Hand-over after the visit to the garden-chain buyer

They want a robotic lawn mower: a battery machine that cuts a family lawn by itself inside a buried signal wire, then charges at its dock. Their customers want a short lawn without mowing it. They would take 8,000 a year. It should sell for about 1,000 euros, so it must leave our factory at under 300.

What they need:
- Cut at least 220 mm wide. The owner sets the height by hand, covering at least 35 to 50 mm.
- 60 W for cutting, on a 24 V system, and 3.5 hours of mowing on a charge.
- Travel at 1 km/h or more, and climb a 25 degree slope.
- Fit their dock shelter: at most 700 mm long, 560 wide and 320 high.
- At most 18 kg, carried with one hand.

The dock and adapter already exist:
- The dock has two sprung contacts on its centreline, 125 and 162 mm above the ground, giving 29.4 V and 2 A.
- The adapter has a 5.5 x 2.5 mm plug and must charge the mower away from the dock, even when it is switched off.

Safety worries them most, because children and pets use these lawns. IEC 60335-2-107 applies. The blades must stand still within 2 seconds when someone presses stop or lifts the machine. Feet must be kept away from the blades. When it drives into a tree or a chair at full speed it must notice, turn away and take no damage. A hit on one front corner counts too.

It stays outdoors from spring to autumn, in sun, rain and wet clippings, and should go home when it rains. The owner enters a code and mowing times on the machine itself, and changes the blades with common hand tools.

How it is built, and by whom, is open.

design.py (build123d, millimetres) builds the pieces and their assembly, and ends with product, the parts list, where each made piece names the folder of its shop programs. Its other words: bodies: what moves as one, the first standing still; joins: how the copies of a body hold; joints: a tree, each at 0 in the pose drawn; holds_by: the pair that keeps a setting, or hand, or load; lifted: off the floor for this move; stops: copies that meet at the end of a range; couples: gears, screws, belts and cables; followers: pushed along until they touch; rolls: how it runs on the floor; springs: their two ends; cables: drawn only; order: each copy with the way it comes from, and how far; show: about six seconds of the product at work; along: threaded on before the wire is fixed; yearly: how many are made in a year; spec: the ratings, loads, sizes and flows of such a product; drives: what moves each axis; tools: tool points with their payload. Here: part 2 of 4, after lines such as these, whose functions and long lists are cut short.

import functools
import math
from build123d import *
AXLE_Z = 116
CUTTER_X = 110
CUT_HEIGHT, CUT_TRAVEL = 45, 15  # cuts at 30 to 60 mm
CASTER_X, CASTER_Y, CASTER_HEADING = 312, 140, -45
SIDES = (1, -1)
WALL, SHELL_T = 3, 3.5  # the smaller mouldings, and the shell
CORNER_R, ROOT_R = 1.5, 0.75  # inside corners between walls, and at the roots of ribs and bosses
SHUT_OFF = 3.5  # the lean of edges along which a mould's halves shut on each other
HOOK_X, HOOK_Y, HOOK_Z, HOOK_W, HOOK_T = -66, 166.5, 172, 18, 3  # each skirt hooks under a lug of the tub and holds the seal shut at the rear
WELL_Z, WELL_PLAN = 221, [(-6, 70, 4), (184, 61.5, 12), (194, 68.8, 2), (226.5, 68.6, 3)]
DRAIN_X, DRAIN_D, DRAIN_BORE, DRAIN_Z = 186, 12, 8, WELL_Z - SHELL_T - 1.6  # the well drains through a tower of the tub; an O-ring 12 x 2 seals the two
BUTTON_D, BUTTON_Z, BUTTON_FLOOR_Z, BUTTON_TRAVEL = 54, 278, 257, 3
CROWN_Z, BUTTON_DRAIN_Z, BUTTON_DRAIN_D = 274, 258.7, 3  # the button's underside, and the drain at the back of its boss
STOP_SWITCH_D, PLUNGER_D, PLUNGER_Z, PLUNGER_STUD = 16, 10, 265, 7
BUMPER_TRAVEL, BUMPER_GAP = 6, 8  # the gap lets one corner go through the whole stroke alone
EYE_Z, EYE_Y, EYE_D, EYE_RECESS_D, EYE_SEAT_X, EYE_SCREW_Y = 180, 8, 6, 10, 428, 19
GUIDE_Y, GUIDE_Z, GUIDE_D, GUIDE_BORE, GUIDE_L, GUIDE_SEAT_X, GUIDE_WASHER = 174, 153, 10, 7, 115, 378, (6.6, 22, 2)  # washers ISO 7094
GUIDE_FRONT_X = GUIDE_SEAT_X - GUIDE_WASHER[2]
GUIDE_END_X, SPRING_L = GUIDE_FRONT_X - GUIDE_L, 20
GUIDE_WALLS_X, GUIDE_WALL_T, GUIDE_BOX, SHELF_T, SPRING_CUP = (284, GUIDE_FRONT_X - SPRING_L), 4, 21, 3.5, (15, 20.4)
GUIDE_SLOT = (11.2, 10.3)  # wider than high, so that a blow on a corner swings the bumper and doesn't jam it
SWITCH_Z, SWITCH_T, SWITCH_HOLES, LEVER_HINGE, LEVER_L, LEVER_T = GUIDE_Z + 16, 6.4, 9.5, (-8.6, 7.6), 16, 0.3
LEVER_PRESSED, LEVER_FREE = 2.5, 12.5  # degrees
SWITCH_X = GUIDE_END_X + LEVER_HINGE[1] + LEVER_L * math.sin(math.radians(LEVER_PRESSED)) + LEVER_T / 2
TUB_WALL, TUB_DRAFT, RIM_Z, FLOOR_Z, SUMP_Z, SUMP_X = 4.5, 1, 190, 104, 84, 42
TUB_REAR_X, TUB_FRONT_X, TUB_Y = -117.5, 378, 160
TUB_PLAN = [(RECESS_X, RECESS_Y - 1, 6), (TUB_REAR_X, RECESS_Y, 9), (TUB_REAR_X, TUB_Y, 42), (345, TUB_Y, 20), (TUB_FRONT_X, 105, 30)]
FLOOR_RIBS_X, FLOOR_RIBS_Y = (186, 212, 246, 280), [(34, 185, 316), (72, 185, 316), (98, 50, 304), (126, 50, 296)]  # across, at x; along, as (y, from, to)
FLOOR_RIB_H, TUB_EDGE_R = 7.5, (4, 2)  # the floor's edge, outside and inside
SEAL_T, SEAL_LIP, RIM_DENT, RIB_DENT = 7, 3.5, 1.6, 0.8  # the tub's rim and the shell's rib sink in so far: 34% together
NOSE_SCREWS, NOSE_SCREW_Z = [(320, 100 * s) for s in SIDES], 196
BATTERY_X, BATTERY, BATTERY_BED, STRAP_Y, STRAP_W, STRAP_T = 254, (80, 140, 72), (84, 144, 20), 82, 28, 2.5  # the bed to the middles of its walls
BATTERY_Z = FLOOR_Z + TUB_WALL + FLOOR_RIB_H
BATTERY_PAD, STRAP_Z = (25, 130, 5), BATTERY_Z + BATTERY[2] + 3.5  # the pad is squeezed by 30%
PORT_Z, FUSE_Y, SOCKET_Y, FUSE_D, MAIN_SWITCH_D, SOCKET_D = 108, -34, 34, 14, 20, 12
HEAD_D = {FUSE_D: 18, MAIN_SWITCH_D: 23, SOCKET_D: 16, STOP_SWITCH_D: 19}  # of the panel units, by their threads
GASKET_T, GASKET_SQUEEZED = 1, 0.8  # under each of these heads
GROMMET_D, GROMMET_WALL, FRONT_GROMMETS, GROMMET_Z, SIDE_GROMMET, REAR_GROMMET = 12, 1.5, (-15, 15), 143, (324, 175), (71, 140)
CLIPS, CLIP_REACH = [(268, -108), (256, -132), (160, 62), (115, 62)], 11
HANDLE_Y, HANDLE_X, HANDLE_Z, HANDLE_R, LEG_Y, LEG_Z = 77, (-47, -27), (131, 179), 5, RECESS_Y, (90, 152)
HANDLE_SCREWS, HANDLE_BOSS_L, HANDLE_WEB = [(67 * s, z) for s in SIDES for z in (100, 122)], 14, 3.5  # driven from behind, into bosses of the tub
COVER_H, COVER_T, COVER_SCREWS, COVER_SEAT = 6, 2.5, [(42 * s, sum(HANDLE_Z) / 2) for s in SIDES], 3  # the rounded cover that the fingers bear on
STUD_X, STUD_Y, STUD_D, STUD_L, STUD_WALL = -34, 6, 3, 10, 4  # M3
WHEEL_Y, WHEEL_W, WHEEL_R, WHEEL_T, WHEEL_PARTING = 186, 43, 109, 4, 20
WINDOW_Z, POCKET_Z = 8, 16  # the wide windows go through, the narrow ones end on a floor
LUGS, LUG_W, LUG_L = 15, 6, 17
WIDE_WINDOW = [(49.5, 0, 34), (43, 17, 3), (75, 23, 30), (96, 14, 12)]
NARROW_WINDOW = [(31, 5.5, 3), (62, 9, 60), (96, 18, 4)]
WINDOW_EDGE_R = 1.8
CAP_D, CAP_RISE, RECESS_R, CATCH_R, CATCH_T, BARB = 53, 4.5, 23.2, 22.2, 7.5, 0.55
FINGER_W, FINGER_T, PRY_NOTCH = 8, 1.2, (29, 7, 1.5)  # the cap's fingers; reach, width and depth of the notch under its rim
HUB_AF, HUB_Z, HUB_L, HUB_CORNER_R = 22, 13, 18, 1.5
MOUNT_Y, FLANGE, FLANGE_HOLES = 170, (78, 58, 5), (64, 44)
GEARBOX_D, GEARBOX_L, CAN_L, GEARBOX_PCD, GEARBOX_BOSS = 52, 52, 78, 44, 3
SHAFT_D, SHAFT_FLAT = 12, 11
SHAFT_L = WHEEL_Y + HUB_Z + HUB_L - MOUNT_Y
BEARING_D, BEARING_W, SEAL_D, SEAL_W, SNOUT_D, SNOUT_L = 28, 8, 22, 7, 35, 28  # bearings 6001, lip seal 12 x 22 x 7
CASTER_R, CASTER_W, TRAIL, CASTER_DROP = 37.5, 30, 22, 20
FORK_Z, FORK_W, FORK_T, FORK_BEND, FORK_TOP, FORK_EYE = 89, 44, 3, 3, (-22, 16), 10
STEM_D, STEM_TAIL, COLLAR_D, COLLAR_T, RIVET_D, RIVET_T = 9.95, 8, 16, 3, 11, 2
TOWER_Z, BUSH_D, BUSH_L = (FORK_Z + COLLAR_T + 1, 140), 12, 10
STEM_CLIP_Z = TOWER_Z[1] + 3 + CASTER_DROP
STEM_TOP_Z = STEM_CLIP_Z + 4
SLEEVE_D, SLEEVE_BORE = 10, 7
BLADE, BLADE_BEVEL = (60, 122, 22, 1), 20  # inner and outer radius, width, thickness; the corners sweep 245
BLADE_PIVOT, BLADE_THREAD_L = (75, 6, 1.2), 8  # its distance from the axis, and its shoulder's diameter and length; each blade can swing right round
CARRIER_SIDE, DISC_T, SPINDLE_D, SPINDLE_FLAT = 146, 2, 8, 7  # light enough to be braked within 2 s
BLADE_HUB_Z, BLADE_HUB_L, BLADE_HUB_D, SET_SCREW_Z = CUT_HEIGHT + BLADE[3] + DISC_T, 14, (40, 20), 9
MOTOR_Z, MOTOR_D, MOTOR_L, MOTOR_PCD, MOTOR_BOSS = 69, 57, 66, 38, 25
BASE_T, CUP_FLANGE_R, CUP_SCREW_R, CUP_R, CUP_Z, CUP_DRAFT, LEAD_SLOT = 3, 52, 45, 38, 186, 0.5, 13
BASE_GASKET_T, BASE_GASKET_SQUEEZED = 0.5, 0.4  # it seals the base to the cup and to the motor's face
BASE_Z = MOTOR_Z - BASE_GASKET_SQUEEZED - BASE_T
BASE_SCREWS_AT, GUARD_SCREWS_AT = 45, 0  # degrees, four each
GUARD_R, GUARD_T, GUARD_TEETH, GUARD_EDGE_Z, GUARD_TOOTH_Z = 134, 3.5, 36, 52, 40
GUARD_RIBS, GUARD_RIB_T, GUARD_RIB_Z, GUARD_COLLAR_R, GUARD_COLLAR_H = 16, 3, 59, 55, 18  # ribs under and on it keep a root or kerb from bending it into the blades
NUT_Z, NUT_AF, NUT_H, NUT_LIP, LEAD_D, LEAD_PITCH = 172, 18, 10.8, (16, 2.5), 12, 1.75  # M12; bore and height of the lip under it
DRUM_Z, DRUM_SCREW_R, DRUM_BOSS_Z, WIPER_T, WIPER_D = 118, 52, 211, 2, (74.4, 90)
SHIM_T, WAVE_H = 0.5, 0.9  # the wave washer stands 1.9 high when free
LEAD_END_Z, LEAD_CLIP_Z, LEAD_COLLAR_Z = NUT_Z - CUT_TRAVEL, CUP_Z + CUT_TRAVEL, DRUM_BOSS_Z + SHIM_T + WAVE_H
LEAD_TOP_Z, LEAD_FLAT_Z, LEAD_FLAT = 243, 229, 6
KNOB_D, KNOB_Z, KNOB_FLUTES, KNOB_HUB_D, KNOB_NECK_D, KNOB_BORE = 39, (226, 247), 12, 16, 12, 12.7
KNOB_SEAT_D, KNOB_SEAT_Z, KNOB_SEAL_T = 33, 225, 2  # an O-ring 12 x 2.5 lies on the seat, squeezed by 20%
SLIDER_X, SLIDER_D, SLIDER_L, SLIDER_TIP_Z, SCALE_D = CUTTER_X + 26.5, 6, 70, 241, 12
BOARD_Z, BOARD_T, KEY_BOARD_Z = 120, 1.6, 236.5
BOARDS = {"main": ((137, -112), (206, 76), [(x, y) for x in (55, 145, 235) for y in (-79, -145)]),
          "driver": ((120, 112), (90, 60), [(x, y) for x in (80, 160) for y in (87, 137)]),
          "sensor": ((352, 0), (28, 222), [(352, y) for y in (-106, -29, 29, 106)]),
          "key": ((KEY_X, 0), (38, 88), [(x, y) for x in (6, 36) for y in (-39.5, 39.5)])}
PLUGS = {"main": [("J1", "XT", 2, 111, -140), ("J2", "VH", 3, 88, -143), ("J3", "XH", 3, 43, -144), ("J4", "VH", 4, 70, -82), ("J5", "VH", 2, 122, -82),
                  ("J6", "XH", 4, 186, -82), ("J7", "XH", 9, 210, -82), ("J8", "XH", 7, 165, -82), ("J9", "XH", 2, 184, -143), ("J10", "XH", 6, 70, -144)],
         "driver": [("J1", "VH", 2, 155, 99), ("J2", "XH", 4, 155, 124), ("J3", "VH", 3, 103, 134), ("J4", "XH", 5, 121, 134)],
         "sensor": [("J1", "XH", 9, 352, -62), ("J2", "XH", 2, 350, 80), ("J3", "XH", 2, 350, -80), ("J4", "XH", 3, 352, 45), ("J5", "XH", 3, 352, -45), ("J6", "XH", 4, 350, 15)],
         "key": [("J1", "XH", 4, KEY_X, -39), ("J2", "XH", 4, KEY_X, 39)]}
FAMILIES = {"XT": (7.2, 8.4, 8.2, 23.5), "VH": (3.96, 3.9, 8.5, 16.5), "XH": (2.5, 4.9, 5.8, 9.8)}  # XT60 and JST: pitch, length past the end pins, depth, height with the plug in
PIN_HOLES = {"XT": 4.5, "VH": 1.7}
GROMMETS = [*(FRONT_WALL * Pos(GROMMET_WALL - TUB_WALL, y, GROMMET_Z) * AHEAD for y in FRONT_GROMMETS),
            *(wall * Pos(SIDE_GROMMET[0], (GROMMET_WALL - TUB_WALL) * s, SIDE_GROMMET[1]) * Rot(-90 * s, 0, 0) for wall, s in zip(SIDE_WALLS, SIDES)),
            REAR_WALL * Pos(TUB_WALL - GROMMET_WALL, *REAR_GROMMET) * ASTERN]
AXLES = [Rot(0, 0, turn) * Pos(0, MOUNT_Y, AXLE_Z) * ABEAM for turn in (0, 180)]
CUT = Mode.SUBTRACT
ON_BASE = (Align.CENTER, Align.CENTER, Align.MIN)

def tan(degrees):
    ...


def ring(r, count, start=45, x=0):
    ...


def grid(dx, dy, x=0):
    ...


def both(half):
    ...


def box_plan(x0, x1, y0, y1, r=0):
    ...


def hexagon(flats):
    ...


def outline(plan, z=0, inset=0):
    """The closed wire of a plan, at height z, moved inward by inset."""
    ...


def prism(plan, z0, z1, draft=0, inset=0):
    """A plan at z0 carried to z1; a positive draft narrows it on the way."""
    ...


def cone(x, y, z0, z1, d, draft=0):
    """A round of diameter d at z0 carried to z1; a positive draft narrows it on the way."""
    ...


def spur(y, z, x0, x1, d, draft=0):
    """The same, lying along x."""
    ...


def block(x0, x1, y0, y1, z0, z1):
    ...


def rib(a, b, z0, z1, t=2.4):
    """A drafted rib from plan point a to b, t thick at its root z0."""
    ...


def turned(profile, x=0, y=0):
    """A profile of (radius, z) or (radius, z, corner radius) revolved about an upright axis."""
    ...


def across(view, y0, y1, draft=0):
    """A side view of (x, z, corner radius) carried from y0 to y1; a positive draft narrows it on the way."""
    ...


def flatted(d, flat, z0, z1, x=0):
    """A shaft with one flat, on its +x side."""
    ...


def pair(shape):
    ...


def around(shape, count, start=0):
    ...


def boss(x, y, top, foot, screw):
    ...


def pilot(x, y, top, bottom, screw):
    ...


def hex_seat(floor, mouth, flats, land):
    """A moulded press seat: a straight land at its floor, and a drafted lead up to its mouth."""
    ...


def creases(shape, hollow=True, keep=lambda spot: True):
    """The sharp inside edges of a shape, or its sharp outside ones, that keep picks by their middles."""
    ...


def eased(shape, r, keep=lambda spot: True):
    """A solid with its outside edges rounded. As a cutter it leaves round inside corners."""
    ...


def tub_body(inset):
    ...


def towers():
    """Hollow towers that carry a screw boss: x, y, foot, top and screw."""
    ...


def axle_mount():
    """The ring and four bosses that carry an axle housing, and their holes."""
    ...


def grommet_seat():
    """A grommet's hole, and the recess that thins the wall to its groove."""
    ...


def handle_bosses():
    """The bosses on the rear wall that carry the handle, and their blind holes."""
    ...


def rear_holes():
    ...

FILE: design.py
def guide_slot():
    """The left guide's slot in the bracket's front wall."""
    (wide, high), front = GUIDE_SLOT, GUIDE_WALLS_X[1]
    return Pos(0, GUIDE_Y, GUIDE_Z) * (Plane.YZ * prism(box_plan(-wide / 2, wide / 2, -high / 2, high / 2, GUIDE_D / 2), front - GUIDE_WALL_T - 1, front + 1, -0.5))


def guide_pocket():
    """What is hollow between the left bracket's walls and shelves, where the tub's wall is thinned, and the open slot in its rear wall."""
    (rear, front), tip, half, slot = GUIDE_WALLS_X, GUIDE_Y + GUIDE_BOX / 2, GUIDE_BOX / 2 - SHELF_T, GUIDE_SLOT[1] / 2 + GUIDE_BOX / 2 * tan(0.5)
    hollow = across(box_plan(rear + GUIDE_WALL_T, front - GUIDE_WALL_T, GUIDE_Z - half, GUIDE_Z + half), tip, TUB_Y - 25, 0.5) - tub_body(TUB_WALL - WALL)
    return (eased(hollow, WALL / 3, lambda spot: spot.Y < tip - 1)
            + across(box_plan(rear - 2, rear + GUIDE_WALL_T + 2, GUIDE_Z - slot, GUIDE_Z + slot), tip, GUIDE_Y - GUIDE_D / 2 - 3, 0.5))


def guide_bracket():
    """The left one. The lower shelf's tail stops the rear washer at rest, and the cup round the spring stops the front washer at the stroke's end."""
    (rear, front), tip, low, high = GUIDE_WALLS_X, GUIDE_Y + GUIDE_BOX / 2, GUIDE_Z - GUIDE_BOX / 2, GUIDE_Z + GUIDE_BOX / 2
    tail = GUIDE_END_X + (GUIDE_BOX / 2 + 9) * tan(0.5)
    view = [(tail, low, 0), (front + 2, low, 0), (front + 2, high, 0), (rear, high, 2), (rear, low + SHELF_T, 1.5), (tail, low + SHELF_T, 0)]
    with BuildPart() as bracket:
        add(across(view, tip, TUB_Y - 25, -0.5))
        add(block(front, front + 9, 0, 200, FLOOR_Z, RIM_Z), mode=CUT)
        add(spur(GUIDE_Y, GUIDE_Z, front, GUIDE_FRONT_X - BUMPER_TRAVEL, SPRING_CUP[1], 0.6))
        add([spur(GUIDE_Y, GUIDE_Z, front, GUIDE_FRONT_X, SPRING_CUP[0], -0.6), guide_slot()], mode=CUT)
    return bracket.part


def switch_screws():
    """As (x, z)."""
    return [(SWITCH_X, SWITCH_Z + s * SWITCH_HOLES / 2) for s in SIDES]


def side_fittings():
    """On the left wall: the switch's bosses, and the lug for the skirt's hook with its two lead-in ribs."""
    face, root, tip = GUIDE_Y - SWITCH_T / 2, TUB_Y - 2, HOOK_Y - 0.3
    bosses = [Plane.XZ * (boss(x, z, -face, -root, 2.2) - pilot(x, z, -face, 9 - face, 2.2)) for x, z in switch_screws()]
    lug = across(box_plan(HOOK_X - 7, HOOK_X + 7, HOOK_Z + 0.02, HOOK_Z + WALL), tip, root, -0.5)
    ramp = Plane.YZ * prism([(root, HOOK_Z + 1, 0), (tip, HOOK_Z + 1, 0), (tip, HOOK_Z + WALL, 0), (root, HOOK_Z + 13, 0)], HOOK_X - 9, HOOK_X + 9)
    return [*bosses, lug, *(ramp & across(box_plan(HOOK_X + dx - 1, HOOK_X + dx + 1, HOOK_Z, RIM_Z), tip, root, -0.5) for dx in (-4, 4))]


@functools.cache
def make_tub():
    floor, inside, (bed_x, bed_y, bed_h) = FLOOR_Z + TUB_WALL, tub_body(TUB_WALL / 2), BATTERY_BED
    low_bosses = [*((x, y, BOARD_Z, 2.9) for name in ("main", "driver", "sensor") for x, y in BOARDS[name][2]), *((x, y + CLIP_REACH, BOARD_Z, 4.2) for x, y in CLIPS),
                  *((x, y, DRUM_Z, 4.2) for x, y in ring(DRUM_SCREW_R, 4, 45, CUTTER_X))]
    (mount, mount_holes), (handle_mount, handle_holes) = axle_mount(), handle_bosses()
    with BuildPart() as tub:
        add(eased(tub_body(0), TUB_EDGE_R[0], lambda spot: spot.Z < RIM_Z - 1))
        add([axle * shape for axle in AXLES for shape in mount])
        add(handle_mount)
        fillet(creases(tub.part), CORNER_R)
        add(pair(guide_bracket()))
        fillet(creases(tub.part, keep=lambda spot: abs(spot.Y) < TUB_Y and abs(spot.Z - GUIDE_Z) > GUIDE_BOX / 2 - 1), CORNER_R)
        add(pair(guide_pocket()), mode=CUT)
        add([shape for fitting in side_fittings() for shape in pair(fitting)])
        add(eased(tub_body(TUB_WALL), TUB_EDGE_R[1], lambda spot: spot.Z < RIM_Z), mode=CUT)
        # seat of the height drum, towers and bosses
        add(cone(CUTTER_X, 0, DRUM_Z - WIPER_T * 0.85, floor - 1, 2 * CUP_R + 9, -1))
        add([cone(x, y, top - 15, foot + 1, 16 + (top > RIM_Z) * 2, -1.5) + boss(x, y, top, top - 16, screw) for x, y, foot, top, screw in towers()])
        add([*(cone(x, y, NOSE_SCREW_Z, FLOOR_Z + 1, 18, -1.5) for x, y in NOSE_SCREWS), cone(DRAIN_X, 0, DRAIN_Z, FLOOR_Z + 1, DRAIN_D + 6.5, -1)])
        add([turned([(0, TOWER_Z[0]), (9.6, TOWER_Z[0]), (10, FLOOR_Z + 2), (9.4, TOWER_Z[1]), (0, TOWER_Z[1])], CASTER_X, CASTER_Y * s) for s in SIDES])
        add([boss(x, y, top, floor - 1, screw) for x, y, top, screw in low_bosses])
        fillet(creases(tub.part, keep=lambda spot: spot.Z < floor + 1 or inside.is_inside(spot)), CORNER_R)
        # floor ribs, and the battery's bed
        add([rib((x, -150), (x, 150), floor - 1, BATTERY_Z - 0.5) for x in FLOOR_RIBS_X] + [rib((CUTTER_X + 41, 0), (330, 0), floor - 1, BATTERY_Z)])
        add([rib((x0, y * s), (x1, y * s), floor - 1, BATTERY_Z) for y, x0, x1 in FLOOR_RIBS_Y for s in SIDES])
        add([rib((BATTERY_X + s * bed_x / 2, -55), (BATTERY_X + s * bed_x / 2, 55), floor - 1, floor + bed_h, 2.6) for s in SIDES])
        add([rib((BATTERY_X - 10, s * bed_y / 2), (BATTERY_X + 30, s * bed_y / 2), floor - 1, floor + bed_h, 2.6) for s in SIDES])
        add([rib((x, (TUB_Y - 2.6) * s), (x, (TUB_Y - 8.5) * s), floor - 1, RIM_Z - 10, 3) for x in (48, 110, 180, 250) for s in SIDES])
        add([Pos(CUTTER_X) * spoke for spoke in around(rib((CUP_R + 3, 0), (CUP_R + 28, 0), floor - 1, floor + 6.5), 8, 22.5)])
        add([rib((CASTER_X, CASTER_Y * s), (CASTER_X + dx, (CASTER_Y + dy) * s), floor - 1, TOWER_Z[1] - 8, 2.8) for s in SIDES for dx, dy in ((22, 0), (0, 16.5), (-10, -20))])
        add([eased(cone(x, y, top - 18, foot - 1, 10 + (top > RIM_Z) * 2, -1.5), CORNER_R, lambda spot: spot.Z > floor) for x, y, foot, top, _ in towers()], mode=CUT)
        add([pilot(x, y, top, top - 15, screw) for x, y, _, top, screw in towers()], mode=CUT)
        add([eased(cone(x, y, NOSE_SCREW_Z - WALL, FLOOR_Z - 1, 12, -1.5), CORNER_R, lambda spot: spot.Z > floor) + cone(x, y, NOSE_SCREW_Z - 4, NOSE_SCREW_Z + 1, 4.6) for x, y in NOSE_SCREWS], mode=CUT)
        add([pilot(x, y, top, FLOOR_Z + 2.5, screw) for x, y, top, screw in low_bosses], mode=CUT)
        add([cone(CUTTER_X, 0, DRUM_Z, FLOOR_Z - 1, 2 * CUP_R + 1, -1), cone(DRAIN_X, 0, DRAIN_Z, FLOOR_Z - 1, DRAIN_D + 0.8, -1)], mode=CUT)
        r, (low, high) = BUSH_D / 2, TOWER_Z
        add([turned([(0, low), (r, low), (r, low + BUSH_L - 1), (r - 0.3, (low + high) / 2), (r, high - BUSH_L + 1), (r, high), (0, high)], CASTER_X, CASTER_Y * s) for s in SIDES], mode=CUT)
        add([axle * shape for axle in AXLES for shape in mount_holes], mode=CUT)
        add([*rear_holes(), *handle_holes, *(place * grommet_seat() for place in GROMMETS[:4])], mode=CUT)
    return tub.part


def make_shell_seal():
    plan = both(TUB_PLAN)
    with BuildPart() as seal:
        add(prism(plan, RIM_Z - 5, RIM_Z + SEAL_T, 0, -SEAL_LIP))
        add(prism(plan, RIM_Z - 5, RIM_Z + SEAL_T, 0, TUB_WALL + SEAL_LIP), mode=CUT)
        add(prism(plan, RIM_Z - 5, RIM_Z) - prism(plan, RIM_Z - 5, RIM_Z, 0, TUB_WALL), mode=CUT)
    return seal.part


def handle_body(inset, view=None):
    """The handle's bar and legs, or a pocket of that end view, drafted from the tub's wall rearward."""
    view = view or [(y, z, r) for z, y, r in both([(HANDLE_Z[0], LEG_Y, 5), (LEG_Z[0], LEG_Y, 4), (LEG_Z[0], HANDLE_Y, 4), (HANDLE_Z[1], HANDLE_Y, 8)])]
    slant = across([(-60, 60, 0), (inset * 1.4 + 4, 60, 0), (inset * 1.4 - 56, 140, 0), (-60, 140, 0)], -90, 90)
    return Plane.YZ * prism(view, 0, HANDLE_X[0] + inset, 1, inset) - slant


def leg_recess(s, grow=0):
    """The hollow in the back of a leg, in which its screws' heads lie."""
    low, high = sorted(((LEG_Y + WALL + 0.3) * s, (HANDLE_Y - WALL - 0.3) * s))
    return Plane.YZ * prism(box_plan(low, high, LEG_Z[0] - 10, HANDLE_Z[0] - WALL, 2), grow - HANDLE_BOSS_L - HANDLE_WEB, -60, -0.6, -grow)


def leg_pocket(s):
    """The hollow in the front of a leg, which takes the tub's bosses and runs on over the recess."""
    web = Plane.YZ * prism(box_plan(-90, 90, LEG_Z[0] - 10, HANDLE_Z[0] - WALL + HANDLE_WEB), -HANDLE_BOSS_L, -60, -0.6)
    return handle_body(WALL + 0.3, box_plan(*sorted((LEG_Y * s, HANDLE_Y * s)), *LEG_Z)) - web


def finger_room():
    """Ahead of the channel, between the legs and over them."""
    sections = []
    for x in (HANDLE_X[1], 1):
        lean, leg = (x - HANDLE_X[1]) * tan(SHUT_OFF), LEG_Y + 0.6 + (x - HANDLE_X[1]) * tan(0.6)
        half = [(HANDLE_Z[0] - 6 - lean, leg, 0), (LEG_Z[1] - lean, leg, 0), (LEG_Z[1] - lean, 90 + lean, 0), (190 + lean, 90 + lean, 0)]
        sections.append(Plane.YZ * outline([(y, z, 0) for z, y, _ in both(half)], x))
    return Solid.make_loft(sections, ruled=True)


def make_handle():
    """A channel on two legs. The cover closes the channel, and the rain studs' leads run through it and the left leg."""
    bar = [(y, z, 0) for z, y, _ in both([(HANDLE_Z[0], LEG_Y + WALL, 0), (LEG_Z[1] - WALL, LEG_Y + WALL, 0), (LEG_Z[1] - WALL, HANDLE_Y - 1, 0), (HANDLE_Z[1] - 1, HANDLE_Y - 1, 0)])]
    with BuildPart() as handle:
        add(handle_body(0))
        fillet(handle.faces().sort_by(Axis.X)[0].edges().filter_by(lambda edge: edge.center().Z > HANDLE_Z[0] + 10), HANDLE_R)
        add(finger_room(), mode=CUT)
        add(eased(handle_body(WALL, bar), HANDLE_R - WALL, lambda spot: spot.X < -1), mode=CUT)
        for s in SIDES:
            add(eased(leg_pocket(s), CORNER_R, lambda spot: spot.X < -1), mode=CUT)
            add(eased(leg_recess(s), CORNER_R, lambda spot: spot.X > HANDLE_X[1]), mode=CUT)
        add([spur(y, z, -HANDLE_BOSS_L + 1, -HANDLE_BOSS_L - 5, 5.4, 0.6) for y, z in HANDLE_SCREWS], mode=CUT)
        add([Plane.YZ * (boss(y, z, HANDLE_X[1], HANDLE_X[0] + 2, 2.9) - pilot(y, z, HANDLE_X[1], HANDLE_X[1] - 13, 2.9)) for y, z in COVER_SCREWS])
        fillet(creases(handle.part, keep=lambda spot: spot.X < HANDLE_X[0] + WALL + 0.1), ROOT_R)
        add(Plane.YZ * prism(box_plan(LEG_Y - 3, LEG_Y + 6, REAR_GROMMET[1] - 2.5, REAR_GROMMET[1] + 2.5), STUD_X - 3, 1, -0.6), mode=CUT)  # for the leads
        add([cone(STUD_X, STUD_Y * s, HANDLE_Z[1] - 8, HANDLE_Z[1] + 1, STUD_D + 0.4) for s in SIDES], mode=CUT)
    return handle.part


def cover_body(inset):
    seam = HANDLE_X[1]
    body = Plane.YZ * prism(box_plan(-HANDLE_Y, HANDLE_Y, *HANDLE_Z, 8), seam - inset, seam + COVER_H - inset, 1, inset - seam * tan(1))
    return body.fillet(HANDLE_R - inset, body.faces().sort_by(Axis.X)[-1].edges())


def cover_counterbores():
    return [spur(y, z, HANDLE_X[1] + COVER_SEAT, 0, 6.2, -1) for y, z in COVER_SCREWS]


def make_handle_cover():
    seam = HANDLE_X[1]
    with BuildPart() as cover:
        add(cover_body(0))
        add(cover_body(COVER_T), mode=CUT)
        add([spur(y, z, seam, seam + COVER_H - 1, 10, -1) for y, z in COVER_SCREWS])
        add(pair(Plane.YZ * prism(box_plan(LEG_Y + 0.3, 90, LEG_Z[0], LEG_Z[1] + 0.3), seam - 1, 0, -0.6)), mode=CUT)  # room for the legs
        add([*cover_counterbores(), *(spur(y, z, seam - 1, seam + COVER_H, 3.2) for y, z in COVER_SCREWS)], mode=CUT)
    return cover.part


def make_rain_stud():
    with BuildPart() as stud:
        add(turned([(0, -STUD_L), (STUD_D / 2 - 0.3, -STUD_L), (STUD_D / 2, 0.4 - STUD_L), (STUD_D / 2, 0), (2.8, 0), (2.8, 1.8, 1), (0, 1.8)]))
    return stud.part


def make_battery_strap():
    with BuildPart() as strap:
        with BuildSketch():
            RectangleRounded(STRAP_W, 2 * STRAP_Y + 18, 4)
            with GridLocations(0, 2 * STRAP_Y, 1, 2):
                Circle(2.4, mode=CUT)
        extrude(amount=STRAP_T)
    return strap.part


def make_battery_pad():
    with BuildPart() as pad:
        with BuildSketch():
            RectangleRounded(*BATTERY_PAD[:2], 4)
        extrude(amount=BATTERY_PAD[2])
    return pad.part


# Wheel drives. z runs outward along the axle.

def wheel_windows(grow, past=0):
    wide, narrow = prism(both(WIDE_WINDOW), WHEEL_W + 1, WINDOW_Z - past, 3.5, -grow), prism(both(NARROW_WINDOW), WHEEL_W + 1, POCKET_Z - grow, 4, -grow)
    return around(wide, 4) + around(eased(narrow, CORNER_R + grow, lambda spot: spot.Z < WHEEL_PARTING), 4, 45)


def catch_slots():
    return around(prism(box_plan(CATCH_R - 3, RECESS_R + 1.5, -FINGER_W / 2 - 1.2, FINGER_W / 2 + 1.2), WHEEL_W - CATCH_T, HUB_Z + HUB_L - 1, -0.6), 4)


def make_drive_wheel():
    r, face, t, web = WHEEL_R, WHEEL_W, WHEEL_T, HUB_Z + HUB_L
    with BuildPart() as room:
        add(turned([(0, -1), (r - t, -1), (r - t - 0.9, face - 8.5, 3), (45, face - t, 100), (0, face - t)]))
        add(wheel_windows(WALL), mode=CUT)
        fillet(creases(room.part, False, lambda spot: spot.Z > WHEEL_PARTING), CORNER_R)
        add(turned([(0, web), (RECESS_R + 2.8, web, CORNER_R), (RECESS_R + 3, face), (0, face)]), mode=CUT)
        add(prism([(x, y, WALL) for x, y, _ in hexagon(HUB_AF + 7)], HUB_Z, web + 1, -0.6), mode=CUT)
        fillet(creases(room.part, False, lambda spot: math.hypot(spot.X, spot.Y) < CATCH_R and spot.Z > web - 1), CORNER_R)
        add(around(rib((HUB_AF / 2 + 2, 0), (RECESS_R + 7, 0), face - 1, POCKET_Z, 2.9), 4, 45), mode=CUT)
    with BuildPart() as wheel:
        add(turned([(0, 0), (r - 0.4, 0), (r, WHEEL_PARTING), (r - 0.3, face - 9, 3), (r - 7, face - 4, 6), (45, face, 100), (0, face)]))
        lug = box_plan(r - 2, math.sqrt(AXLE_Z ** 2 - 1), -LUG_W / 2, LUG_W / 2)
        lug = [(x, y * (1 if x < r else 0.6), 0) for x, y, _ in lug]
        add(around(prism(lug, WHEEL_PARTING, WHEEL_PARTING + LUG_L - 3, 1.5), LUGS, 90))
        add(around(prism(lug, WHEEL_PARTING, WHEEL_PARTING - LUG_L, 1.5), LUGS, 90 + 180 / LUGS))
        add(room.part, mode=CUT)
        add(wheel_windows(0, 1), mode=CUT)
        fillet(wheel.edges(Select.NEW).filter_by(lambda edge: edge.bounding_box().min.Z > face - 5), WINDOW_EDGE_R)
        add(hex_seat(web, HUB_Z - 1, HUB_AF, 8), mode=CUT)
        # the cap's recess, with four catches over slots in its floor
        catches = around(prism(box_plan(CATCH_R - 3, 30, -FINGER_W / 2 - 1, FINGER_W / 2 + 1), face - CATCH_T, face + 1, 0.6) - cone(0, 0, face - CATCH_T, face + 2, 2 * CATCH_R, -4), 4)
        add(cone(0, 0, web + 3, face + 1, 2 * RECESS_R, -0.6) - catches, mode=CUT)
        add([slot & cone(0, 0, face - CATCH_T, web - 1, 2 * RECESS_R + 0.3, -0.6) for slot in catch_slots()], mode=CUT)
        reach, wide, deep = PRY_NOTCH
        add(Rot(0, 0, 45) * prism(box_plan(RECESS_R - 2, reach, -wide / 2, wide / 2, 1.5), face - deep, face + 1, -5), mode=CUT)
        with Locations((0, 0, web + 3)):
            Hole(2.75)
    return wheel.part


def make_hub_cap():
    r, finger = CAP_D / 2, CATCH_R - 0.1
    with BuildPart() as cap:
        with BuildSketch(Plane.XZ):
            with BuildLine():
                Polyline((0, CAP_RISE - 2), (finger - 2, 0.3), (finger - 1, 0), (r, 0), (r - 0.05, 1.4))
                TangentArc((0, CAP_RISE), (r - 0.05, 1.4), tangent=(1, 0))
                Line((0, CAP_RISE), (0, CAP_RISE - 2))
            make_face()
        revolve(axis=Axis.Z)
        # The barbs slope both ways, so that the cap is pushed on and prised off by hand.
        ramp, tip = 0.1 - CATCH_T, -CATCH_T - 4
        rim = turned([(finger - FINGER_T - 0.2, 0.5), (finger, 0.5), (finger, ramp), (finger + BARB, ramp - BARB), (finger + BARB - 0.02, ramp - BARB - 0.6), (finger - 0.4, tip), (finger - FINGER_T, tip)])
        add([rim & side for side in around(prism(box_plan(10, 30, -FINGER_W / 2, FINGER_W / 2), 1, tip - 1, 1), 4)])
    return cap.part


def make_wheel_hub():
    with BuildPart() as hub:
        with BuildSketch():
            RegularPolygon((HUB_AF + 0.06) / 2, 6, major_radius=False)
            fillet(vertices(), HUB_CORNER_R + 0.1)
        extrude(amount=HUB_L)
        add(flatted(SHAFT_D + 0.06, SHAFT_FLAT + 0.06, -1, HUB_L + 1), mode=CUT)
    return hub.part


def housing_bore(stock=0):
    """Seats of the gearbox's boss and two bearings, and of the lip seal; stock is what the casting leaves on them."""
    bearing, seal, deep = BEARING_D / 2 - stock, SEAL_D / 2 - stock, GEARBOX_BOSS + 2 * BEARING_W - stock
    lead = 0 if stock else 0.5
    return turned([(0, -1), (bearing + lead, -1), (bearing + lead, 0), (bearing - 0.01 * bool(stock), 0.5), (bearing - stock * 1.5, deep), (seal, deep), (seal - stock * 0.8, deep + SEAL_W + 0.3), (7.2, deep + SEAL_W + 0.3), (7, SNOUT_L + 1), (0, SNOUT_L + 1)])


def make_axle_housing(stock=0):
    with BuildPart() as housing:
        add(prism(box_plan(-FLANGE[0] / 2, FLANGE[0] / 2, -FLANGE[1] / 2, FLANGE[1] / 2, 8), 0, FLANGE[2], 3))
        add(turned([(0, 1), (SNOUT_D / 2 + 1, 1), (SNOUT_D / 2 + 1, FLANGE[2]), (SNOUT_D / 2, FLANGE[2], 0.8), (SNOUT_D / 2 - 0.5, SNOUT_L - 7), (SEAL_D / 2 + 3, SNOUT_L, 1), (0, SNOUT_L)]))
        add(housing_bore(stock), mode=CUT)
        add([cone(x, y, 0, FLANGE[2], 4.5, -3) for x, y in grid(*FLANGE_HOLES) + ring(GEARBOX_PCD / 2, 4, 0)], mode=CUT)
    return housing.part


# Casters

def fork_leg():
    """A leg's side view, from the end of the bend down, as (x, z, corner radius)."""
    top, low = FORK_Z - FORK_T - FORK_BEND, CASTER_R - FORK_EYE
    return [(FORK_TOP[0], top, 0), (FORK_TOP[0], top - 7, 0), (-TRAIL - FORK_EYE - 2, low, 9), (FORK_EYE - TRAIL - 2, low, 9), (FORK_TOP[1], top - 16, 10), (FORK_TOP[1], top, 0)]


def make_caster_fork():
    half, top = FORK_W / 2, FORK_Z - FORK_T - FORK_BEND
    with BuildPart() as fork:
        for t, mode in ((0, Mode.ADD), (FORK_T, CUT)):
            r = FORK_BEND + FORK_T - t
            add(Plane.YZ * prism([(t - half, top - 3, 0), (half - t, top - 3, 0), (half - t, FORK_Z - t, r), (t - half, FORK_Z - t, r)], *FORK_TOP), mode=mode)
        add(pair(across(fork_leg(), half - FORK_T, half)))
        add(cone(0, 0, top, FORK_Z + 1, STEM_TAIL + 0.2), mode=CUT)
        with BuildSketch(Plane.XZ):
            with Locations((-TRAIL, CASTER_R)):
                Circle(3.2)
        extrude(amount=FORK_W, both=True, mode=CUT)
    return fork.part


def stem_profile(riveted=True, grooved=True):
    r, tail, under = STEM_D / 2, STEM_TAIL / 2, FORK_Z - FORK_T
    spare = RIVET_T * (RIVET_D / STEM_TAIL) ** 2
    end = [(0, under - RIVET_T), (RIVET_D / 2, under - RIVET_T), (RIVET_D / 2, under), (tail, under)] if riveted else [(0, under - spare), (tail, under - spare)]
    groove = [(r, STEM_CLIP_Z), (4, STEM_CLIP_Z), (4, STEM_CLIP_Z + 1.05), (r, STEM_CLIP_Z + 1.05)] * grooved  # for DIN 6799 8
    return [*end, (tail, FORK_Z), (COLLAR_D / 2, FORK_Z), (COLLAR_D / 2, FORK_Z + COLLAR_T), (r, FORK_Z + COLLAR_T), *groove, (r, STEM_TOP_Z - 0.8), (r - 0.5, STEM_TOP_Z), (0, STEM_TOP_Z)]


def make_caster_stem():
    with BuildPart() as stem:
        add(turned(stem_profile()))
    return stem.part


def make_caster_wheel():
    r, half, bore, hub = CASTER_R, CASTER_W / 2, SLEEVE_D / 2 + 0.12, FORK_W / 2 - FORK_T - 0.5
    side = [(bore + 0.17, hub), (bore + 3.2, hub), (bore + 3.5, 1.7), (r - 4.2, 1.7), (r - 3.9, half), (r - 1.2, half, 1.5), (r - 0.15, half / 2, 20)]
    with BuildPart() as wheel:
        add(turned([(bore, 0), *side, (r, 0), *((p[0], -p[1], *p[2:]) for p in reversed(side))]))
        add([shape for s in SIDES for shape in around(rib((bore + 2, 0), (r - 3, 0), s, s * (half - 3), 2.2), 6)])
    return wheel.part


def make_caster_sleeve():
    with BuildPart() as sleeve:
        with BuildSketch():
            Circle(SLEEVE_D / 2)
            Circle(SLEEVE_BORE / 2, mode=CUT)
        extrude(amount=FORK_W / 2 - FORK_T, both=True)
    return sleeve.part


# Cutter and height unit, each about the cutter's axis

def cup_body(inset):
    return eased(cone(0, 0, MOTOR_Z - inset, CUP_Z - inset, 2 * (CUP_R - inset), CUP_DRAFT), CORNER_R + CUP_Z - NUT_Z - NUT_H - inset, lambda spot: spot.Z > NUT_Z)


def lead_slot(z, top):
    """The notch through which the motor's leads leave."""
    return prism(box_plan(-LEAD_SLOT / 2, LEAD_SLOT / 2, 27, 50), z, top + 1, -SHUT_OFF)


def cup_screws():
    return ring(CUP_SCREW_R, 4, BASE_SCREWS_AT) + ring(CUP_SCREW_R, 4, GUARD_SCREWS_AT)


def cup_inserts():
    """The nut and the slider, which the cup is moulded round."""
    return [prism(hexagon(NUT_AF), NUT_Z, NUT_Z + NUT_H), cone(SLIDER_X - CUTTER_X, 0, SLIDER_TIP_Z - SLIDER_L, SLIDER_TIP_Z, SLIDER_D)]


def make_motor_cup():
    under, slider = NUT_Z + NUT_H, SLIDER_X - CUTTER_X
    with BuildPart() as cup:
        add(cup_body(0))
        add(cone(0, 0, MOTOR_Z, MOTOR_Z + WALL, 2 * CUP_FLANGE_R, 0.6))
        fillet(creases(cup.part), CORNER_R)
        add([boss(x, y, MOTOR_Z + 14, MOTOR_Z + 1, 4.2) for x, y in cup_screws()])
        fillet(creases(cup.part), ROOT_R)
        add(cup_body(CUP_Z - under), mode=CUT)
        add(prism([(x, y, WALL) for x, y, _ in hexagon(NUT_AF + 6)], NUT_Z - NUT_LIP[1], under + 1, -1))
        fillet(creases(cup.part), CORNER_R)
        add(cone(slider, 0, SLIDER_TIP_Z - SLIDER_L - 2.5, under + 1, SLIDER_D + 5, -0.6))
        add(cup_inserts(), mode=CUT)
        add([cone(0, 0, NUT_Z, CUP_Z, LEAD_D + 0.6), cone(0, 0, NUT_Z, NUT_Z - NUT_LIP[1], NUT_LIP[0], -1), lead_slot(NUT_Z - 6, CUP_Z)], mode=CUT)
        add([pilot(x, y, MOTOR_Z, MOTOR_Z + 11.8, 4.2) for x, y in cup_screws()], mode=CUT)
    return cup.part


def drum_body(inset):
    return eased(cone(0, 0, DRUM_Z - inset, LEAD_CLIP_Z + 1.3 + WALL - inset, 2 * (CUP_R + WALL - inset), CUP_DRAFT), CORNER_R + WALL - inset, lambda spot: spot.Z > NUT_Z)


def make_height_drum():
    top = LEAD_CLIP_Z + 1.3 + WALL
    with BuildPart() as drum:
        with BuildSketch(Plane.XY.offset(DRUM_Z)):
            Circle(DRUM_SCREW_R - 3)
            with PolarLocations(DRUM_SCREW_R - 3, 4, 45):
                SlotOverall(19, 13)
            with PolarLocations(DRUM_SCREW_R, 4, 45):
                Circle(2.3, mode=CUT)
        extrude(amount=WALL)
        add(drum_body(0))
        add(cone(0, 0, DRUM_BOSS_Z, top - 1, LEAD_D + 7, -1))
        fillet(creases(drum.part, keep=lambda spot: spot.Z > DRUM_Z + WALL - 0.1), CORNER_R)
        gusset = across([(CUP_R + 1, DRUM_Z + 1, 0), (DRUM_SCREW_R - 4, DRUM_Z + 1, 0), (CUP_R + 1.5, DRUM_Z + 50, 0)], -2, 2) & rib((30, 0), (60, 0), DRUM_Z, top, 2.6)
        add(around(gusset, 8, 22.5))
        add(around(rib((7, 0), (CUP_R - 4, 0), top - 1, DRUM_BOSS_Z - 1.5, 2.2), 4, 45))
        add(drum_body(WALL), mode=CUT)
        add([cone(0, 0, top - 4, DRUM_BOSS_Z, LEAD_D + 0.2, -0.6), cone(SLIDER_X - CUTTER_X, 0, top - 4, top, SLIDER_D + 0.25), lead_slot(NUT_Z - 6 - CUT_TRAVEL, top)], mode=CUT)
    return drum.part


def make_wiper_ring():
    with BuildPart() as wiper:
        with BuildSketch():
            Circle(WIPER_D[1] / 2)
            Circle(WIPER_D[0] / 2, mode=CUT)
        extrude(amount=WIPER_T)
    return wiper.part

def make_height_screw():
    r, collar = LEAD_D / 2, LEAD_COLLAR_Z
    with BuildPart() as screw:
        add(turned([(2.5, LEAD_END_Z + 0.5), (3, LEAD_END_Z), (r - 1, LEAD_END_Z), (r, LEAD_END_Z + 1), (r, LEAD_CLIP_Z), (5, LEAD_CLIP_Z), (5, LEAD_CLIP_Z + 1.3), (r, LEAD_CLIP_Z + 1.3), (r, collar), (9, collar), (9, collar + 3),
                    (SPINDLE_D / 2, collar + 3), (SPINDLE_D / 2, LEAD_TOP_Z - 0.5), (SPINDLE_D / 2 - 0.5, LEAD_TOP_Z), (0, LEAD_TOP_Z), (0, LEAD_END_Z + 17.2), (2.1, LEAD_END_Z + 16), (2.1, LEAD_END_Z + 12), (2.5, LEAD_END_Z + 12)]))
        add(block(LEAD_FLAT - SPINDLE_D / 2, 9, -9, 9, LEAD_FLAT_Z, LEAD_TOP_Z), mode=CUT)
    return screw.part


def make_height_knob():
    """It stays in the shell, and slides onto the height screw's flat when the shell goes on."""
    (low, top), shoulder, end, floor = KNOB_Z, KNOB_SEAT_Z + KNOB_SEAL_T, WELL_Z - SHELL_T, LEAD_TOP_Z + 0.8
    with BuildPart() as knob:
        add(cone(0, 0, low, top, KNOB_D, 2))
        fillet(knob.edges().group_by(Axis.Z)[-1], 2)
        add([cone(x, y, low + 4, top + 1, 6, -3) for x, y in ring(KNOB_D / 2 + 2, KNOB_FLUTES)], mode=CUT)
        add(cone(0, 0, low, LEAD_TOP_Z + 1, KNOB_D - 7, 3.5), mode=CUT)
        add([cone(0, 0, shoulder, LEAD_TOP_Z + 2, KNOB_HUB_D, -0.6), cone(0, 0, shoulder, end, KNOB_NECK_D, 0.55)])
        flat = LEAD_FLAT - SPINDLE_D / 2 + 0.1
        key = across([(flat, floor, 0), (flat + 0.13, LEAD_FLAT_Z + 2, 0), (flat + 1.2, LEAD_FLAT_Z + 1, 0), (9, LEAD_FLAT_Z + 1, 0), (9, floor, 0)], -9, 9)
        add([cone(0, 0, floor, end, SPINDLE_D + 0.2, -0.55) - key, cone(0, 0, end, end + 1, SPINDLE_D + 1.8, 35)], mode=CUT)
        add(prism(box_plan(flat + 2.2, flat + 4.4, -2.5, 2.5, 0.9), LEAD_FLAT_Z + 2, top, -0.6), mode=CUT)  # cores the wall behind the flat
    return knob.part


def make_height_scale():
    r, foot, top = SCALE_D / 2, WELL_Z - SHELL_T, SLIDER_TIP_Z + CUT_TRAVEL + 1
    with BuildPart() as scale_tube:
        add(turned([(r - 1.9, foot - 1.5), (r + 2.5, foot - 1.5), (r + 2.5, foot), (r, foot), (r - 0.4, top + 1.5, 1), (0, top + 1.5), (0, top), (r - 2.3, top)]))
        for z in range(SLIDER_TIP_Z - CUT_TRAVEL, SLIDER_TIP_Z + CUT_TRAVEL + 1, 10):  # centimetre ticks
            at = r - 0.4 * (z - foot) / (top + 1.5 - foot)
            add(turned([(at - 0.2, z), (at + 0.4, z - 0.9), (at + 0.4, z + 0.9)]), mode=CUT)
    return scale_tube.part


def motor_plate(t):
    with BuildPart() as plate:
        with BuildSketch():
            Circle(CUP_FLANGE_R)
            Circle(MOTOR_BOSS / 2 + 0.1, mode=CUT)
            with Locations(*ring(MOTOR_PCD / 2, 4, 0), *cup_screws()):
                Circle(2.25, mode=CUT)
        extrude(amount=t)
    return plate.part


def make_motor_base():
    return motor_plate(BASE_T)


def make_base_gasket():
    return motor_plate(BASE_GASKET_T)


def guard_body(inset, z0):
    top = BASE_Z - inset
    return turned([(0, z0), (GUARD_R - inset + (GUARD_TOOTH_Z - z0) * tan(3), z0), (GUARD_R - 1 - inset, top - 9 + inset * 0.2, 6 - inset), (GUARD_R - 22 - inset * 0.2, top, 20), (0, top)])


def guard_gaps():
    gap = [(-6, GUARD_TOOTH_Z - 1, 0), (6, GUARD_TOOTH_Z - 1, 0), (4, GUARD_EDGE_Z, 2), (-4, GUARD_EDGE_Z, 2)]
    return around(across(gap, GUARD_R - 6, GUARD_R + 2), GUARD_TEETH, 180 / GUARD_TEETH)


def guard_bracing():
    """A collar round the motor's base, and a rib down each tooth. Every third runs in to the collar; all stay low where they would rise into the tub's sump."""
    top, r, t = BASE_Z + GUARD_COLLAR_H, GUARD_COLLAR_R, GUARD_RIB_T / 2
    collar = turned([(r - t, BASE_Z - 1), (r + t, BASE_Z - 1), (r + t - 0.3, top), (r - t + 0.3, top)])
    tooth = [(GUARD_R + 3, BASE_Z + 0.5, 8), (GUARD_R + 4, GUARD_TOOTH_Z, 0), (GUARD_R - 2, GUARD_TOOTH_Z, 0), (GUARD_R - 3, BASE_Z - 10, 0), (GUARD_R - 22, BASE_Z - 2, 0)]
    webs = [[(r, BASE_Z - 1, 0), (r, top - 0.5, 0), (r + 25, top - 0.5, 0), *tooth], *[[(GUARD_R - 40, BASE_Z - 1, 0), (GUARD_R - 40, BASE_Z + 0.5, 0), *tooth]] * 2]
    blade = rib((r - 5, 0), (GUARD_R + 9, 0), GUARD_TOOTH_Z, top, GUARD_RIB_T + 0.3)
    sump = across([(-150, BASE_Z + 1, 0), (SUMP_X + 2 - CUTTER_X, BASE_Z + 1, 0), (SUMP_X + 5 - CUTTER_X, top + 1, 0), (-150, top + 1, 0)], -150, 150)
    return [collar, *(shape - sump for k, web in enumerate(webs) for shape in around(across(web, -5, 5) & blade, GUARD_TEETH // 3, 360 * k / GUARD_TEETH))]


def make_comb_guard():
    with BuildPart() as guard:
        add(guard_body(0, GUARD_TOOTH_Z))
        add(guard_bracing())
        add(guard_body(GUARD_T, GUARD_TOOTH_Z - 1), mode=CUT)
        add(around(rib((MOTOR_PCD / 2, 0), (GUARD_R, 0), BASE_Z - 1, GUARD_RIB_Z, GUARD_RIB_T) & guard_body(1, 0), GUARD_RIBS, 180 / GUARD_RIBS))
        add(guard_gaps(), mode=CUT)
        with Locations((0, 0, MOTOR_Z)):
            Hole(MOTOR_PCD / 2 + 6)
            with PolarLocations(CUP_SCREW_R, 4, GUARD_SCREWS_AT):
                Hole(2.3)
            with PolarLocations(CUP_SCREW_R, 4, BASE_SCREWS_AT):
                Hole(4.6)  # the base's screws stay in when the guard comes off
    return guard.part


def make_blade_hub():
    flange, neck, bore = BLADE_HUB_D[0] / 2, BLADE_HUB_D[1] / 2, SPINDLE_D / 2
    with BuildPart() as hub:
        add(turned([(bore, 0), (flange, 0), (flange, 4), (neck, 4), (neck, BLADE_HUB_L - 0.5), (neck - 0.5, BLADE_HUB_L), (bore + 0.3, BLADE_HUB_L), (bore, BLADE_HUB_L - 0.3)]))
        add(spur(0, SET_SCREW_Z, 0, neck + 1, 4), mode=CUT)  # M4
    return hub.part


def blade_screws():
    return ring(BLADE_PIVOT[0], 4)


def make_blade_carrier():
    with BuildPart() as carrier:
        with BuildSketch():
            RectangleRounded(CARRIER_SIDE, CARRIER_SIDE, 16)
            with Locations(*blade_screws()):
                Circle(2.15, mode=CUT)
        extrude(amount=DISC_T)
        add(flatted(SPINDLE_D + 0.1, SPINDLE_FLAT + 0.1, 0, DISC_T), mode=CUT)
    return carrier.part


def make_blade():
    inner, outer, width, t = BLADE
    with BuildPart() as blade:
        with BuildSketch():
            with Locations(((inner + outer) / 2, 0)):
                RectangleRounded(outer - inner, width, 1)
            with Locations((BLADE_PIVOT[0], 0)):
                Circle(BLADE_PIVOT[1] / 2 + 0.12, mode=CUT)
        extrude(amount=t)
        add(pair(Plane.YZ * prism([(width / 2, 0, 0), (width / 2, 2 * t, 0), (width / 2 - 2 * t / tan(BLADE_BEVEL), 2 * t, 0)], inner - 1, outer + 1)), mode=CUT)
    return blade.part


# Boards and springs

def bare_board(name):
    (x0, y0), size, screws = BOARDS[name]
    with BuildPart() as board:
        with BuildSketch():
            Rectangle(*size)
            with Locations(*((x - x0, y - y0) for x, y in screws)):
                Circle(1.6, mode=CUT)
            for _, family, ways, x, y in PLUGS[name]:
                if family in PIN_HOLES:  # for the power connectors' pins
                    with Locations((x - x0, y - y0)), GridLocations(FAMILIES[family][0], 0, ways, 1):
                        Circle(PIN_HOLES[family] / 2, mode=CUT)
        extrude(amount=BOARD_T)
    return board.part


def make_main_board():
    return bare_board("main")


def make_driver_board():
    return bare_board("driver")


def make_sensor_board():
    return bare_board("sensor")


def make_key_board():
    return bare_board("key")


def tube(bore, d, length):
    with BuildPart() as part:
        with BuildSketch():
            Circle(d / 2)
            if bore:
                Circle(bore / 2, mode=CUT)
        extrude(amount=length)
    return part.part


BUMPER_SPRING = {"wire": 1.1, "outer": 14, "active_coils": 5, "free_length": 27, "fitted_length": SPRING_L}
BUTTON_SPRING = {"wire": 1.4, "outer": 23, "active_coils": 3, "free_length": 23, "fitted_length": CROWN_Z - BUTTON_FLOOR_Z}


def make_bumper_spring():
    return tube(BUMPER_SPRING["outer"] - 2 * BUMPER_SPRING["wire"], BUMPER_SPRING["outer"], BUMPER_SPRING["fitted_length"])


def make_button_spring():
    return tube(BUTTON_SPRING["outer"] - 2 * BUTTON_SPRING["wire"], BUTTON_SPRING["outer"], BUTTON_SPRING["fitted_length"])


# Bought parts

def pan_screw(d, length, head, high, point):
    with BuildPart() as screw:
        tip = [(0.1 * d, -length), (d / 2, 0.8 * d - length)] if point else [(0.38 * d, -length), (d / 2, 0.12 * d - length)]
        add(turned([(0, -length), *tip, (d / 2, 0), (head / 2, 0), (head / 2, high * 0.5), (head * 0.32, high), (0, high)]))
        with BuildSketch(Plane.XY.offset(high)):
            Rectangle(head * 0.5, d * 0.2)
            Rectangle(d * 0.2, head * 0.5)
        extrude(amount=-high * 0.6, mode=CUT)
    return screw.part


def make_tapping_screw(d, length):
    return pan_screw(d, length, 1.9 * d, 0.83 * d, True)


def make_machine_screw(d, length):
    return pan_screw(d, length, *{4: (8, 3.1), 5: (9.5, 3.7)}[d], False)


def make_blade_screw():
    """Its shoulder bears on the carrier, and leaves the blade free to swing."""
    _, shoulder, length = BLADE_PIVOT
    with BuildPart() as screw:
        add(pan_screw(4, length + BLADE_THREAD_L, 10, 2.5, False))
        add(cone(0, 0, -length, 0, shoulder))
    return screw.part


def socketed(profile, flats, top, depth):
    with BuildPart() as screw:
        add(turned(profile))
        add(prism(hexagon(flats), top - depth, top), mode=CUT)
    return screw.part


def make_cap_screw(d, length):
    head, flats = {4: (7, 3), 6: (10, 5)}[d]
    return socketed([(0, -length), (0.39 * d, -length), (d / 2, 0.12 * d - length), (d / 2, 0), (head / 2, 0), (head / 2, d), (0, d)], flats, d, 0.55 * d)


def make_set_screw():
    return socketed([(0, -6), (1.55, -6), (2, -5.5), (2, 0), (0, 0)], 2, 0, 2.3)


def make_axle_bolt():
    with BuildPart() as bolt:
        add(prism(hexagon(10), 0, 4))
        add(turned([(0, -55), (2.4, -55), (3, -54.4), (3, 0), (0, 0)]))
    return bolt.part


def make_nut(d, flats, high, crown=0):
    with BuildPart() as nut:
        add(prism(hexagon(flats), 0, high))
        if crown:
            add(cone(0, 0, high, high + crown, flats - 0.6, 20))
        Hole(d / 2)
    return nut.part


def make_e_clip(groove, d, t):
    with BuildPart() as clip:
        with BuildSketch():
            Circle(d / 2)
            Circle(groove / 2, mode=CUT)
            Polygon((0, -groove * 0.42), (groove * 0.3, -groove * 0.42), (d, -d * 0.45), (d, d * 0.45), (groove * 0.3, groove * 0.42), (0, groove * 0.42), align=None, mode=CUT)
        extrude(amount=t)
    return clip.part


def make_wave_washer():
    wave = (WAVE_H - 0.2) / 2
    rims = [Edge.make_spline([(x, y, wave + wave * math.cos(3 * math.atan2(y, x))) for x, y in ring(d / 2, 36, 0)], periodic=True) for d in (12.8, 15.6)]
    with BuildPart() as washer:
        extrude(Face.make_surface_from_curves(*rims), amount=0.2, dir=(0, 0, 1))
    return washer.part


def make_spring_washer(bore, d, t):
    with BuildPart() as washer:
        add(tube(bore, d, t))
        with Locations(Location((d / 2, 0, t / 2), (30, 0, 0))):
            Box(d / 2, 0.3, 4 * t, mode=CUT)
    return washer.part


def make_o_ring(bore, cord):
    with BuildPart() as o_ring:
        Torus((bore + cord) / 2, cord / 2)
    return o_ring.part


def make_push_on_ring():
    with BuildPart() as retainer:
        add(turned([(12.5, 0), (12.5, 0.3), (8.1, 0.3), (5.92, 1.3), (5.92, 1), (8, 0)]))
        add(around(block(5, 8, -0.5, 0.5, -1, 2), 6), mode=CUT)
    return retainer.part


def make_insert(d, length):
    with BuildPart() as insert:
        add(cone(0, 0, 0, -length, d + 1))
        Hole(d / 2)
    return insert.part


def make_bush():
    with BuildPart() as bush:
        add(turned([(5.02, 1 - BUSH_L), (BUSH_D / 2 - 0.3, 1 - BUSH_L), (BUSH_D / 2 + 0.04, 1.8 - BUSH_L), (BUSH_D / 2 + 0.04, 0), (9, 0), (9, 1), (5.02, 1)]))
    return bush.part


def make_lip_seal():
    with BuildPart() as seal:
        add(turned([(SHAFT_D / 2, 0), (SEAL_D / 2, 0), (SEAL_D / 2, SEAL_W), (SEAL_D / 2 - 1.3, SEAL_W), (SEAL_D / 2 - 1.3, 1.6), (7.8, 1.6), (7.8, 6), (SHAFT_D / 2, 5.4), (6.7, 3), (6.7, 1.2)]))
    return seal.part


def make_v_ring():
    """V-10A: it is stretched on the cutter shaft's collar, flings water off, and its lip rubs on the motor's boss."""
    with BuildPart() as v_ring:
        add(turned([(5.3, 0), (8.5, 0), (8.5, 2.6), (6.6, 3.2), (8.8, 4.5), (8.6, 5), (5.3, 3.6)]))
    return v_ring.part


def make_grommet(hole):
    """Closed by a skin, which grips the leads that pierce it. Its inner lip has a lead-in."""
    r, t = hole / 2, GROMMET_WALL
    with BuildPart() as grommet:
        add(turned([(0, 1.2), (r - 2, 1.2), (r - 2, -t - 2), (r - 0.5, -t - 2), (r + 1.2, -t - 0.4), (r + 1.2, -t), (r, -t), (r, 0), (r + 2, 0), (r + 2, 2, 0.8), (0, 2)]))
    return grommet.part


def make_gearbox():
    r = GEARBOX_D / 2
    with BuildPart() as box:
        add(turned([(0, -GEARBOX_L), (r, -GEARBOX_L), (r, -11.5), (r - 0.4, -11), (r, -10.5), (r, -0.4), (r - 0.4, 0), (BEARING_D / 2 - 0.02, 0), (BEARING_D / 2 - 0.02, GEARBOX_BOSS),
                    (11.5, GEARBOX_BOSS), (11.5, GEARBOX_BOSS - 1), (SHAFT_D / 2 + 0.1, GEARBOX_BOSS - 1), (SHAFT_D / 2 + 0.1, -10), (0, -10)]))
        add([cone(x, y, 0, -10, 4) for x, y in ring(GEARBOX_PCD / 2, 4, 0)], mode=CUT)
    return box.part


def make_wheel_motor():
    end = -GEARBOX_L - CAN_L
    with BuildPart() as motor:
        add(turned([(0, end - 2), (8, end - 2), (8, end), (24, end, 1.5), (24, -GEARBOX_L), (0, -GEARBOX_L)]))
        with Locations((2, -16, end - 2), (-2, -16, end - 2)):
            Box(0.6, 4.8, 8)  # terminals
    return motor.part


def make_wheel_shaft():
    with BuildPart() as shaft:
        add(turned([(0, -10), (SHAFT_D / 2, -10), (SHAFT_D / 2, SHAFT_L - 1.5), (SHAFT_D / 2 - 0.6, SHAFT_L), (2.5, SHAFT_L), (2.5, SHAFT_L - 14), (0, SHAFT_L - 14)]))
        add(block(SHAFT_FLAT - SHAFT_D / 2, 9, -9, 9, SHAFT_L - HUB_L, SHAFT_L), mode=CUT)
    return shaft.part


def make_cutter_motor():
    r = MOTOR_D / 2
    with BuildPart() as motor:
        add(turned([(5.6, -2), (MOTOR_BOSS / 2, -2), (MOTOR_BOSS / 2, 0), (r, 0, 1), (r, 12), (r - 0.6, 12), (r - 0.6, MOTOR_L - 14), (r, MOTOR_L - 14), (r, MOTOR_L, 2), (0, MOTOR_L), (0, 20), (5.6, 20)]))
        add([cone(x, y, 0, 8, 4) for x, y in ring(MOTOR_PCD / 2, 4, 0)], mode=CUT)
    return motor.part


def make_cutter_shaft():
    end, collar = CUT_HEIGHT + BLADE[3] + 0.4 - MOTOR_Z, BLADE_HUB_Z + BLADE_HUB_L - MOTOR_Z
    with BuildPart() as shaft:
        add(flatted(SPINDLE_D - 0.02, SPINDLE_FLAT - 0.01, end, collar))
        add(cone(0, 0, collar, 20, 11))
        add(cone(0, 0, end, end + 12, 4), mode=CUT)
    return shaft.part


def make_battery():
    with BuildPart() as pack:
        Box(*BATTERY, align=ON_BASE)
        fillet(pack.edges().filter_by(Axis.Z), 9)
    return pack.part


def make_gasket(d):
    return tube(d, HEAD_D[d], GASKET_T)


def panel_unit(d, high, depth, tags):
    """A unit that a nut holds in a panel: its head on z = 0, its threaded neck and two tags behind."""
    flange = HEAD_D[d]
    with BuildPart() as unit:
        add(turned([(0, -depth), (d / 2 - 1, -depth), (d / 2 - 1, -12), (d / 2, -12), (d / 2, 0), (flange / 2, 0), (flange / 2, high, min(high / 2, 1.5)), (0, high)]))
        with Locations((0, tags, -depth - 2), (0, -tags, -depth - 2)):
            Box(4, 0.8, 8)
    return unit.part


def make_fuse_holder():
    with BuildPart() as holder:
        add(panel_unit(FUSE_D, 3, 27, 3))
        add(turned([(0, 3), (7.5, 3), (7, 14, 1.5), (0, 14)]))  # the cap that carries the 5 x 30 fuse
        with Locations((0, 0, 14)):
            Box(1.5, 10, 3, mode=CUT)
    return holder.part


def make_main_switch():
    with BuildPart() as switch:
        add(panel_unit(MAIN_SWITCH_D, 2, 16, 3.5))
        add(cone(0, 0, 1, 8, 16.6) - Pos(0, 0, 4) * Rot(0, 10, 0) * block(-12, 12, -12, 12, 0, 9))
    return switch.part


def make_charging_socket():
    with BuildPart() as socket:
        add(panel_unit(SOCKET_D, 2, 14, 3))
        add(cone(0, 0, 2, -8, 6.3) - cone(0, 0, 1, -8, 2.45), mode=CUT)
    return socket.part


def make_stop_switch():
    with BuildPart() as switch:
        add(panel_unit(STOP_SWITCH_D, 2, 22, 3.5))
        add(cone(0, 0, 2, -10, PLUNGER_D + 0.15), mode=CUT)
    return switch.part


def make_stop_plunger():
    shoulder = PLUNGER_Z - BUTTON_FLOOR_Z
    with BuildPart() as plunger:
        add([cone(0, 0, -6, shoulder, PLUNGER_D), cone(0, 0, shoulder, shoulder + PLUNGER_STUD, 6)])
    return plunger.part


def make_switch_case():
    with BuildPart() as case:
        add(block(-9.9, 9.9, -2.9, 7.3, 0, SWITCH_T))
        add([block(x - 0.25, x + 0.25, -9.3, -2.9, 1.6, 4.8) for x in (-8, 0.8, 8)] + [block(-9.9, -7.4, 7, 8.6, z, z + 1.2) for z in (0, 5.2)])
        add([cone(*LEVER_HINGE, 0.5, 5.9, 1.3), *(cone(s * SWITCH_HOLES / 2, 0, 0, SWITCH_T, 2.35) for s in SIDES)], mode=CUT)
    return case.part


def make_switch_lever():
    with BuildPart() as lever:
        with Locations(Location((*LEVER_HINGE, SWITCH_T / 2), (0, 0, LEVER_PRESSED))):
            Cylinder(0.6, 5.3)
            with Locations((LEVER_L / 2, 0)):
                Box(LEVER_L, LEVER_T, 3.6)
    return lever.part


def make_infrared_unit():
    with BuildPart() as unit:
        add(prism(box_plan(-7, 7, -13, 13, 2), 0, -9))
        add(prism(box_plan(-4, 4, -EYE_SCREW_Y - 4, EYE_SCREW_Y + 4, 3), 0, -2.5))
        add([turned([(0, 0), (EYE_D / 2, 0), (EYE_D / 2, 13, 2), (0, 13)], 0, EYE_Y * s) for s in SIDES])
        add([cone(0, EYE_SCREW_Y * s, 0, -3, 3.2) for s in SIDES], mode=CUT)
    return unit.part


def make_lift_sensor():
    with BuildPart() as sensor:
        add(prism(box_plan(-6, 27, -7, 7, 2), 0, 6))
        Hole(1.6)
    return sensor.part


def make_ring_terminal(stud, d):
    with BuildPart() as lug:
        add([cone(0, 0, 0, 0.8, d), block(-2, 2, -9, 0, 0, 0.8)])
        add(Plane.XZ * (cone(0, 2.2, 7, 17, 4.4) - cone(0, 2.2, 8, 17, 2.8)))
        Hole(stud / 2 + 0.15)
    return lug.part


def make_cable_clip():
    with BuildPart() as clip:
        add([spur(0, 4.2, -5, 5, 8.4), block(-5, 5, 0, CLIP_REACH + 5, 0, 2.4)])
        add([spur(0, 4.2, -5, 5, 6), cone(0, CLIP_REACH, 0, 3, 4.4)], mode=CUT)
    return clip.part
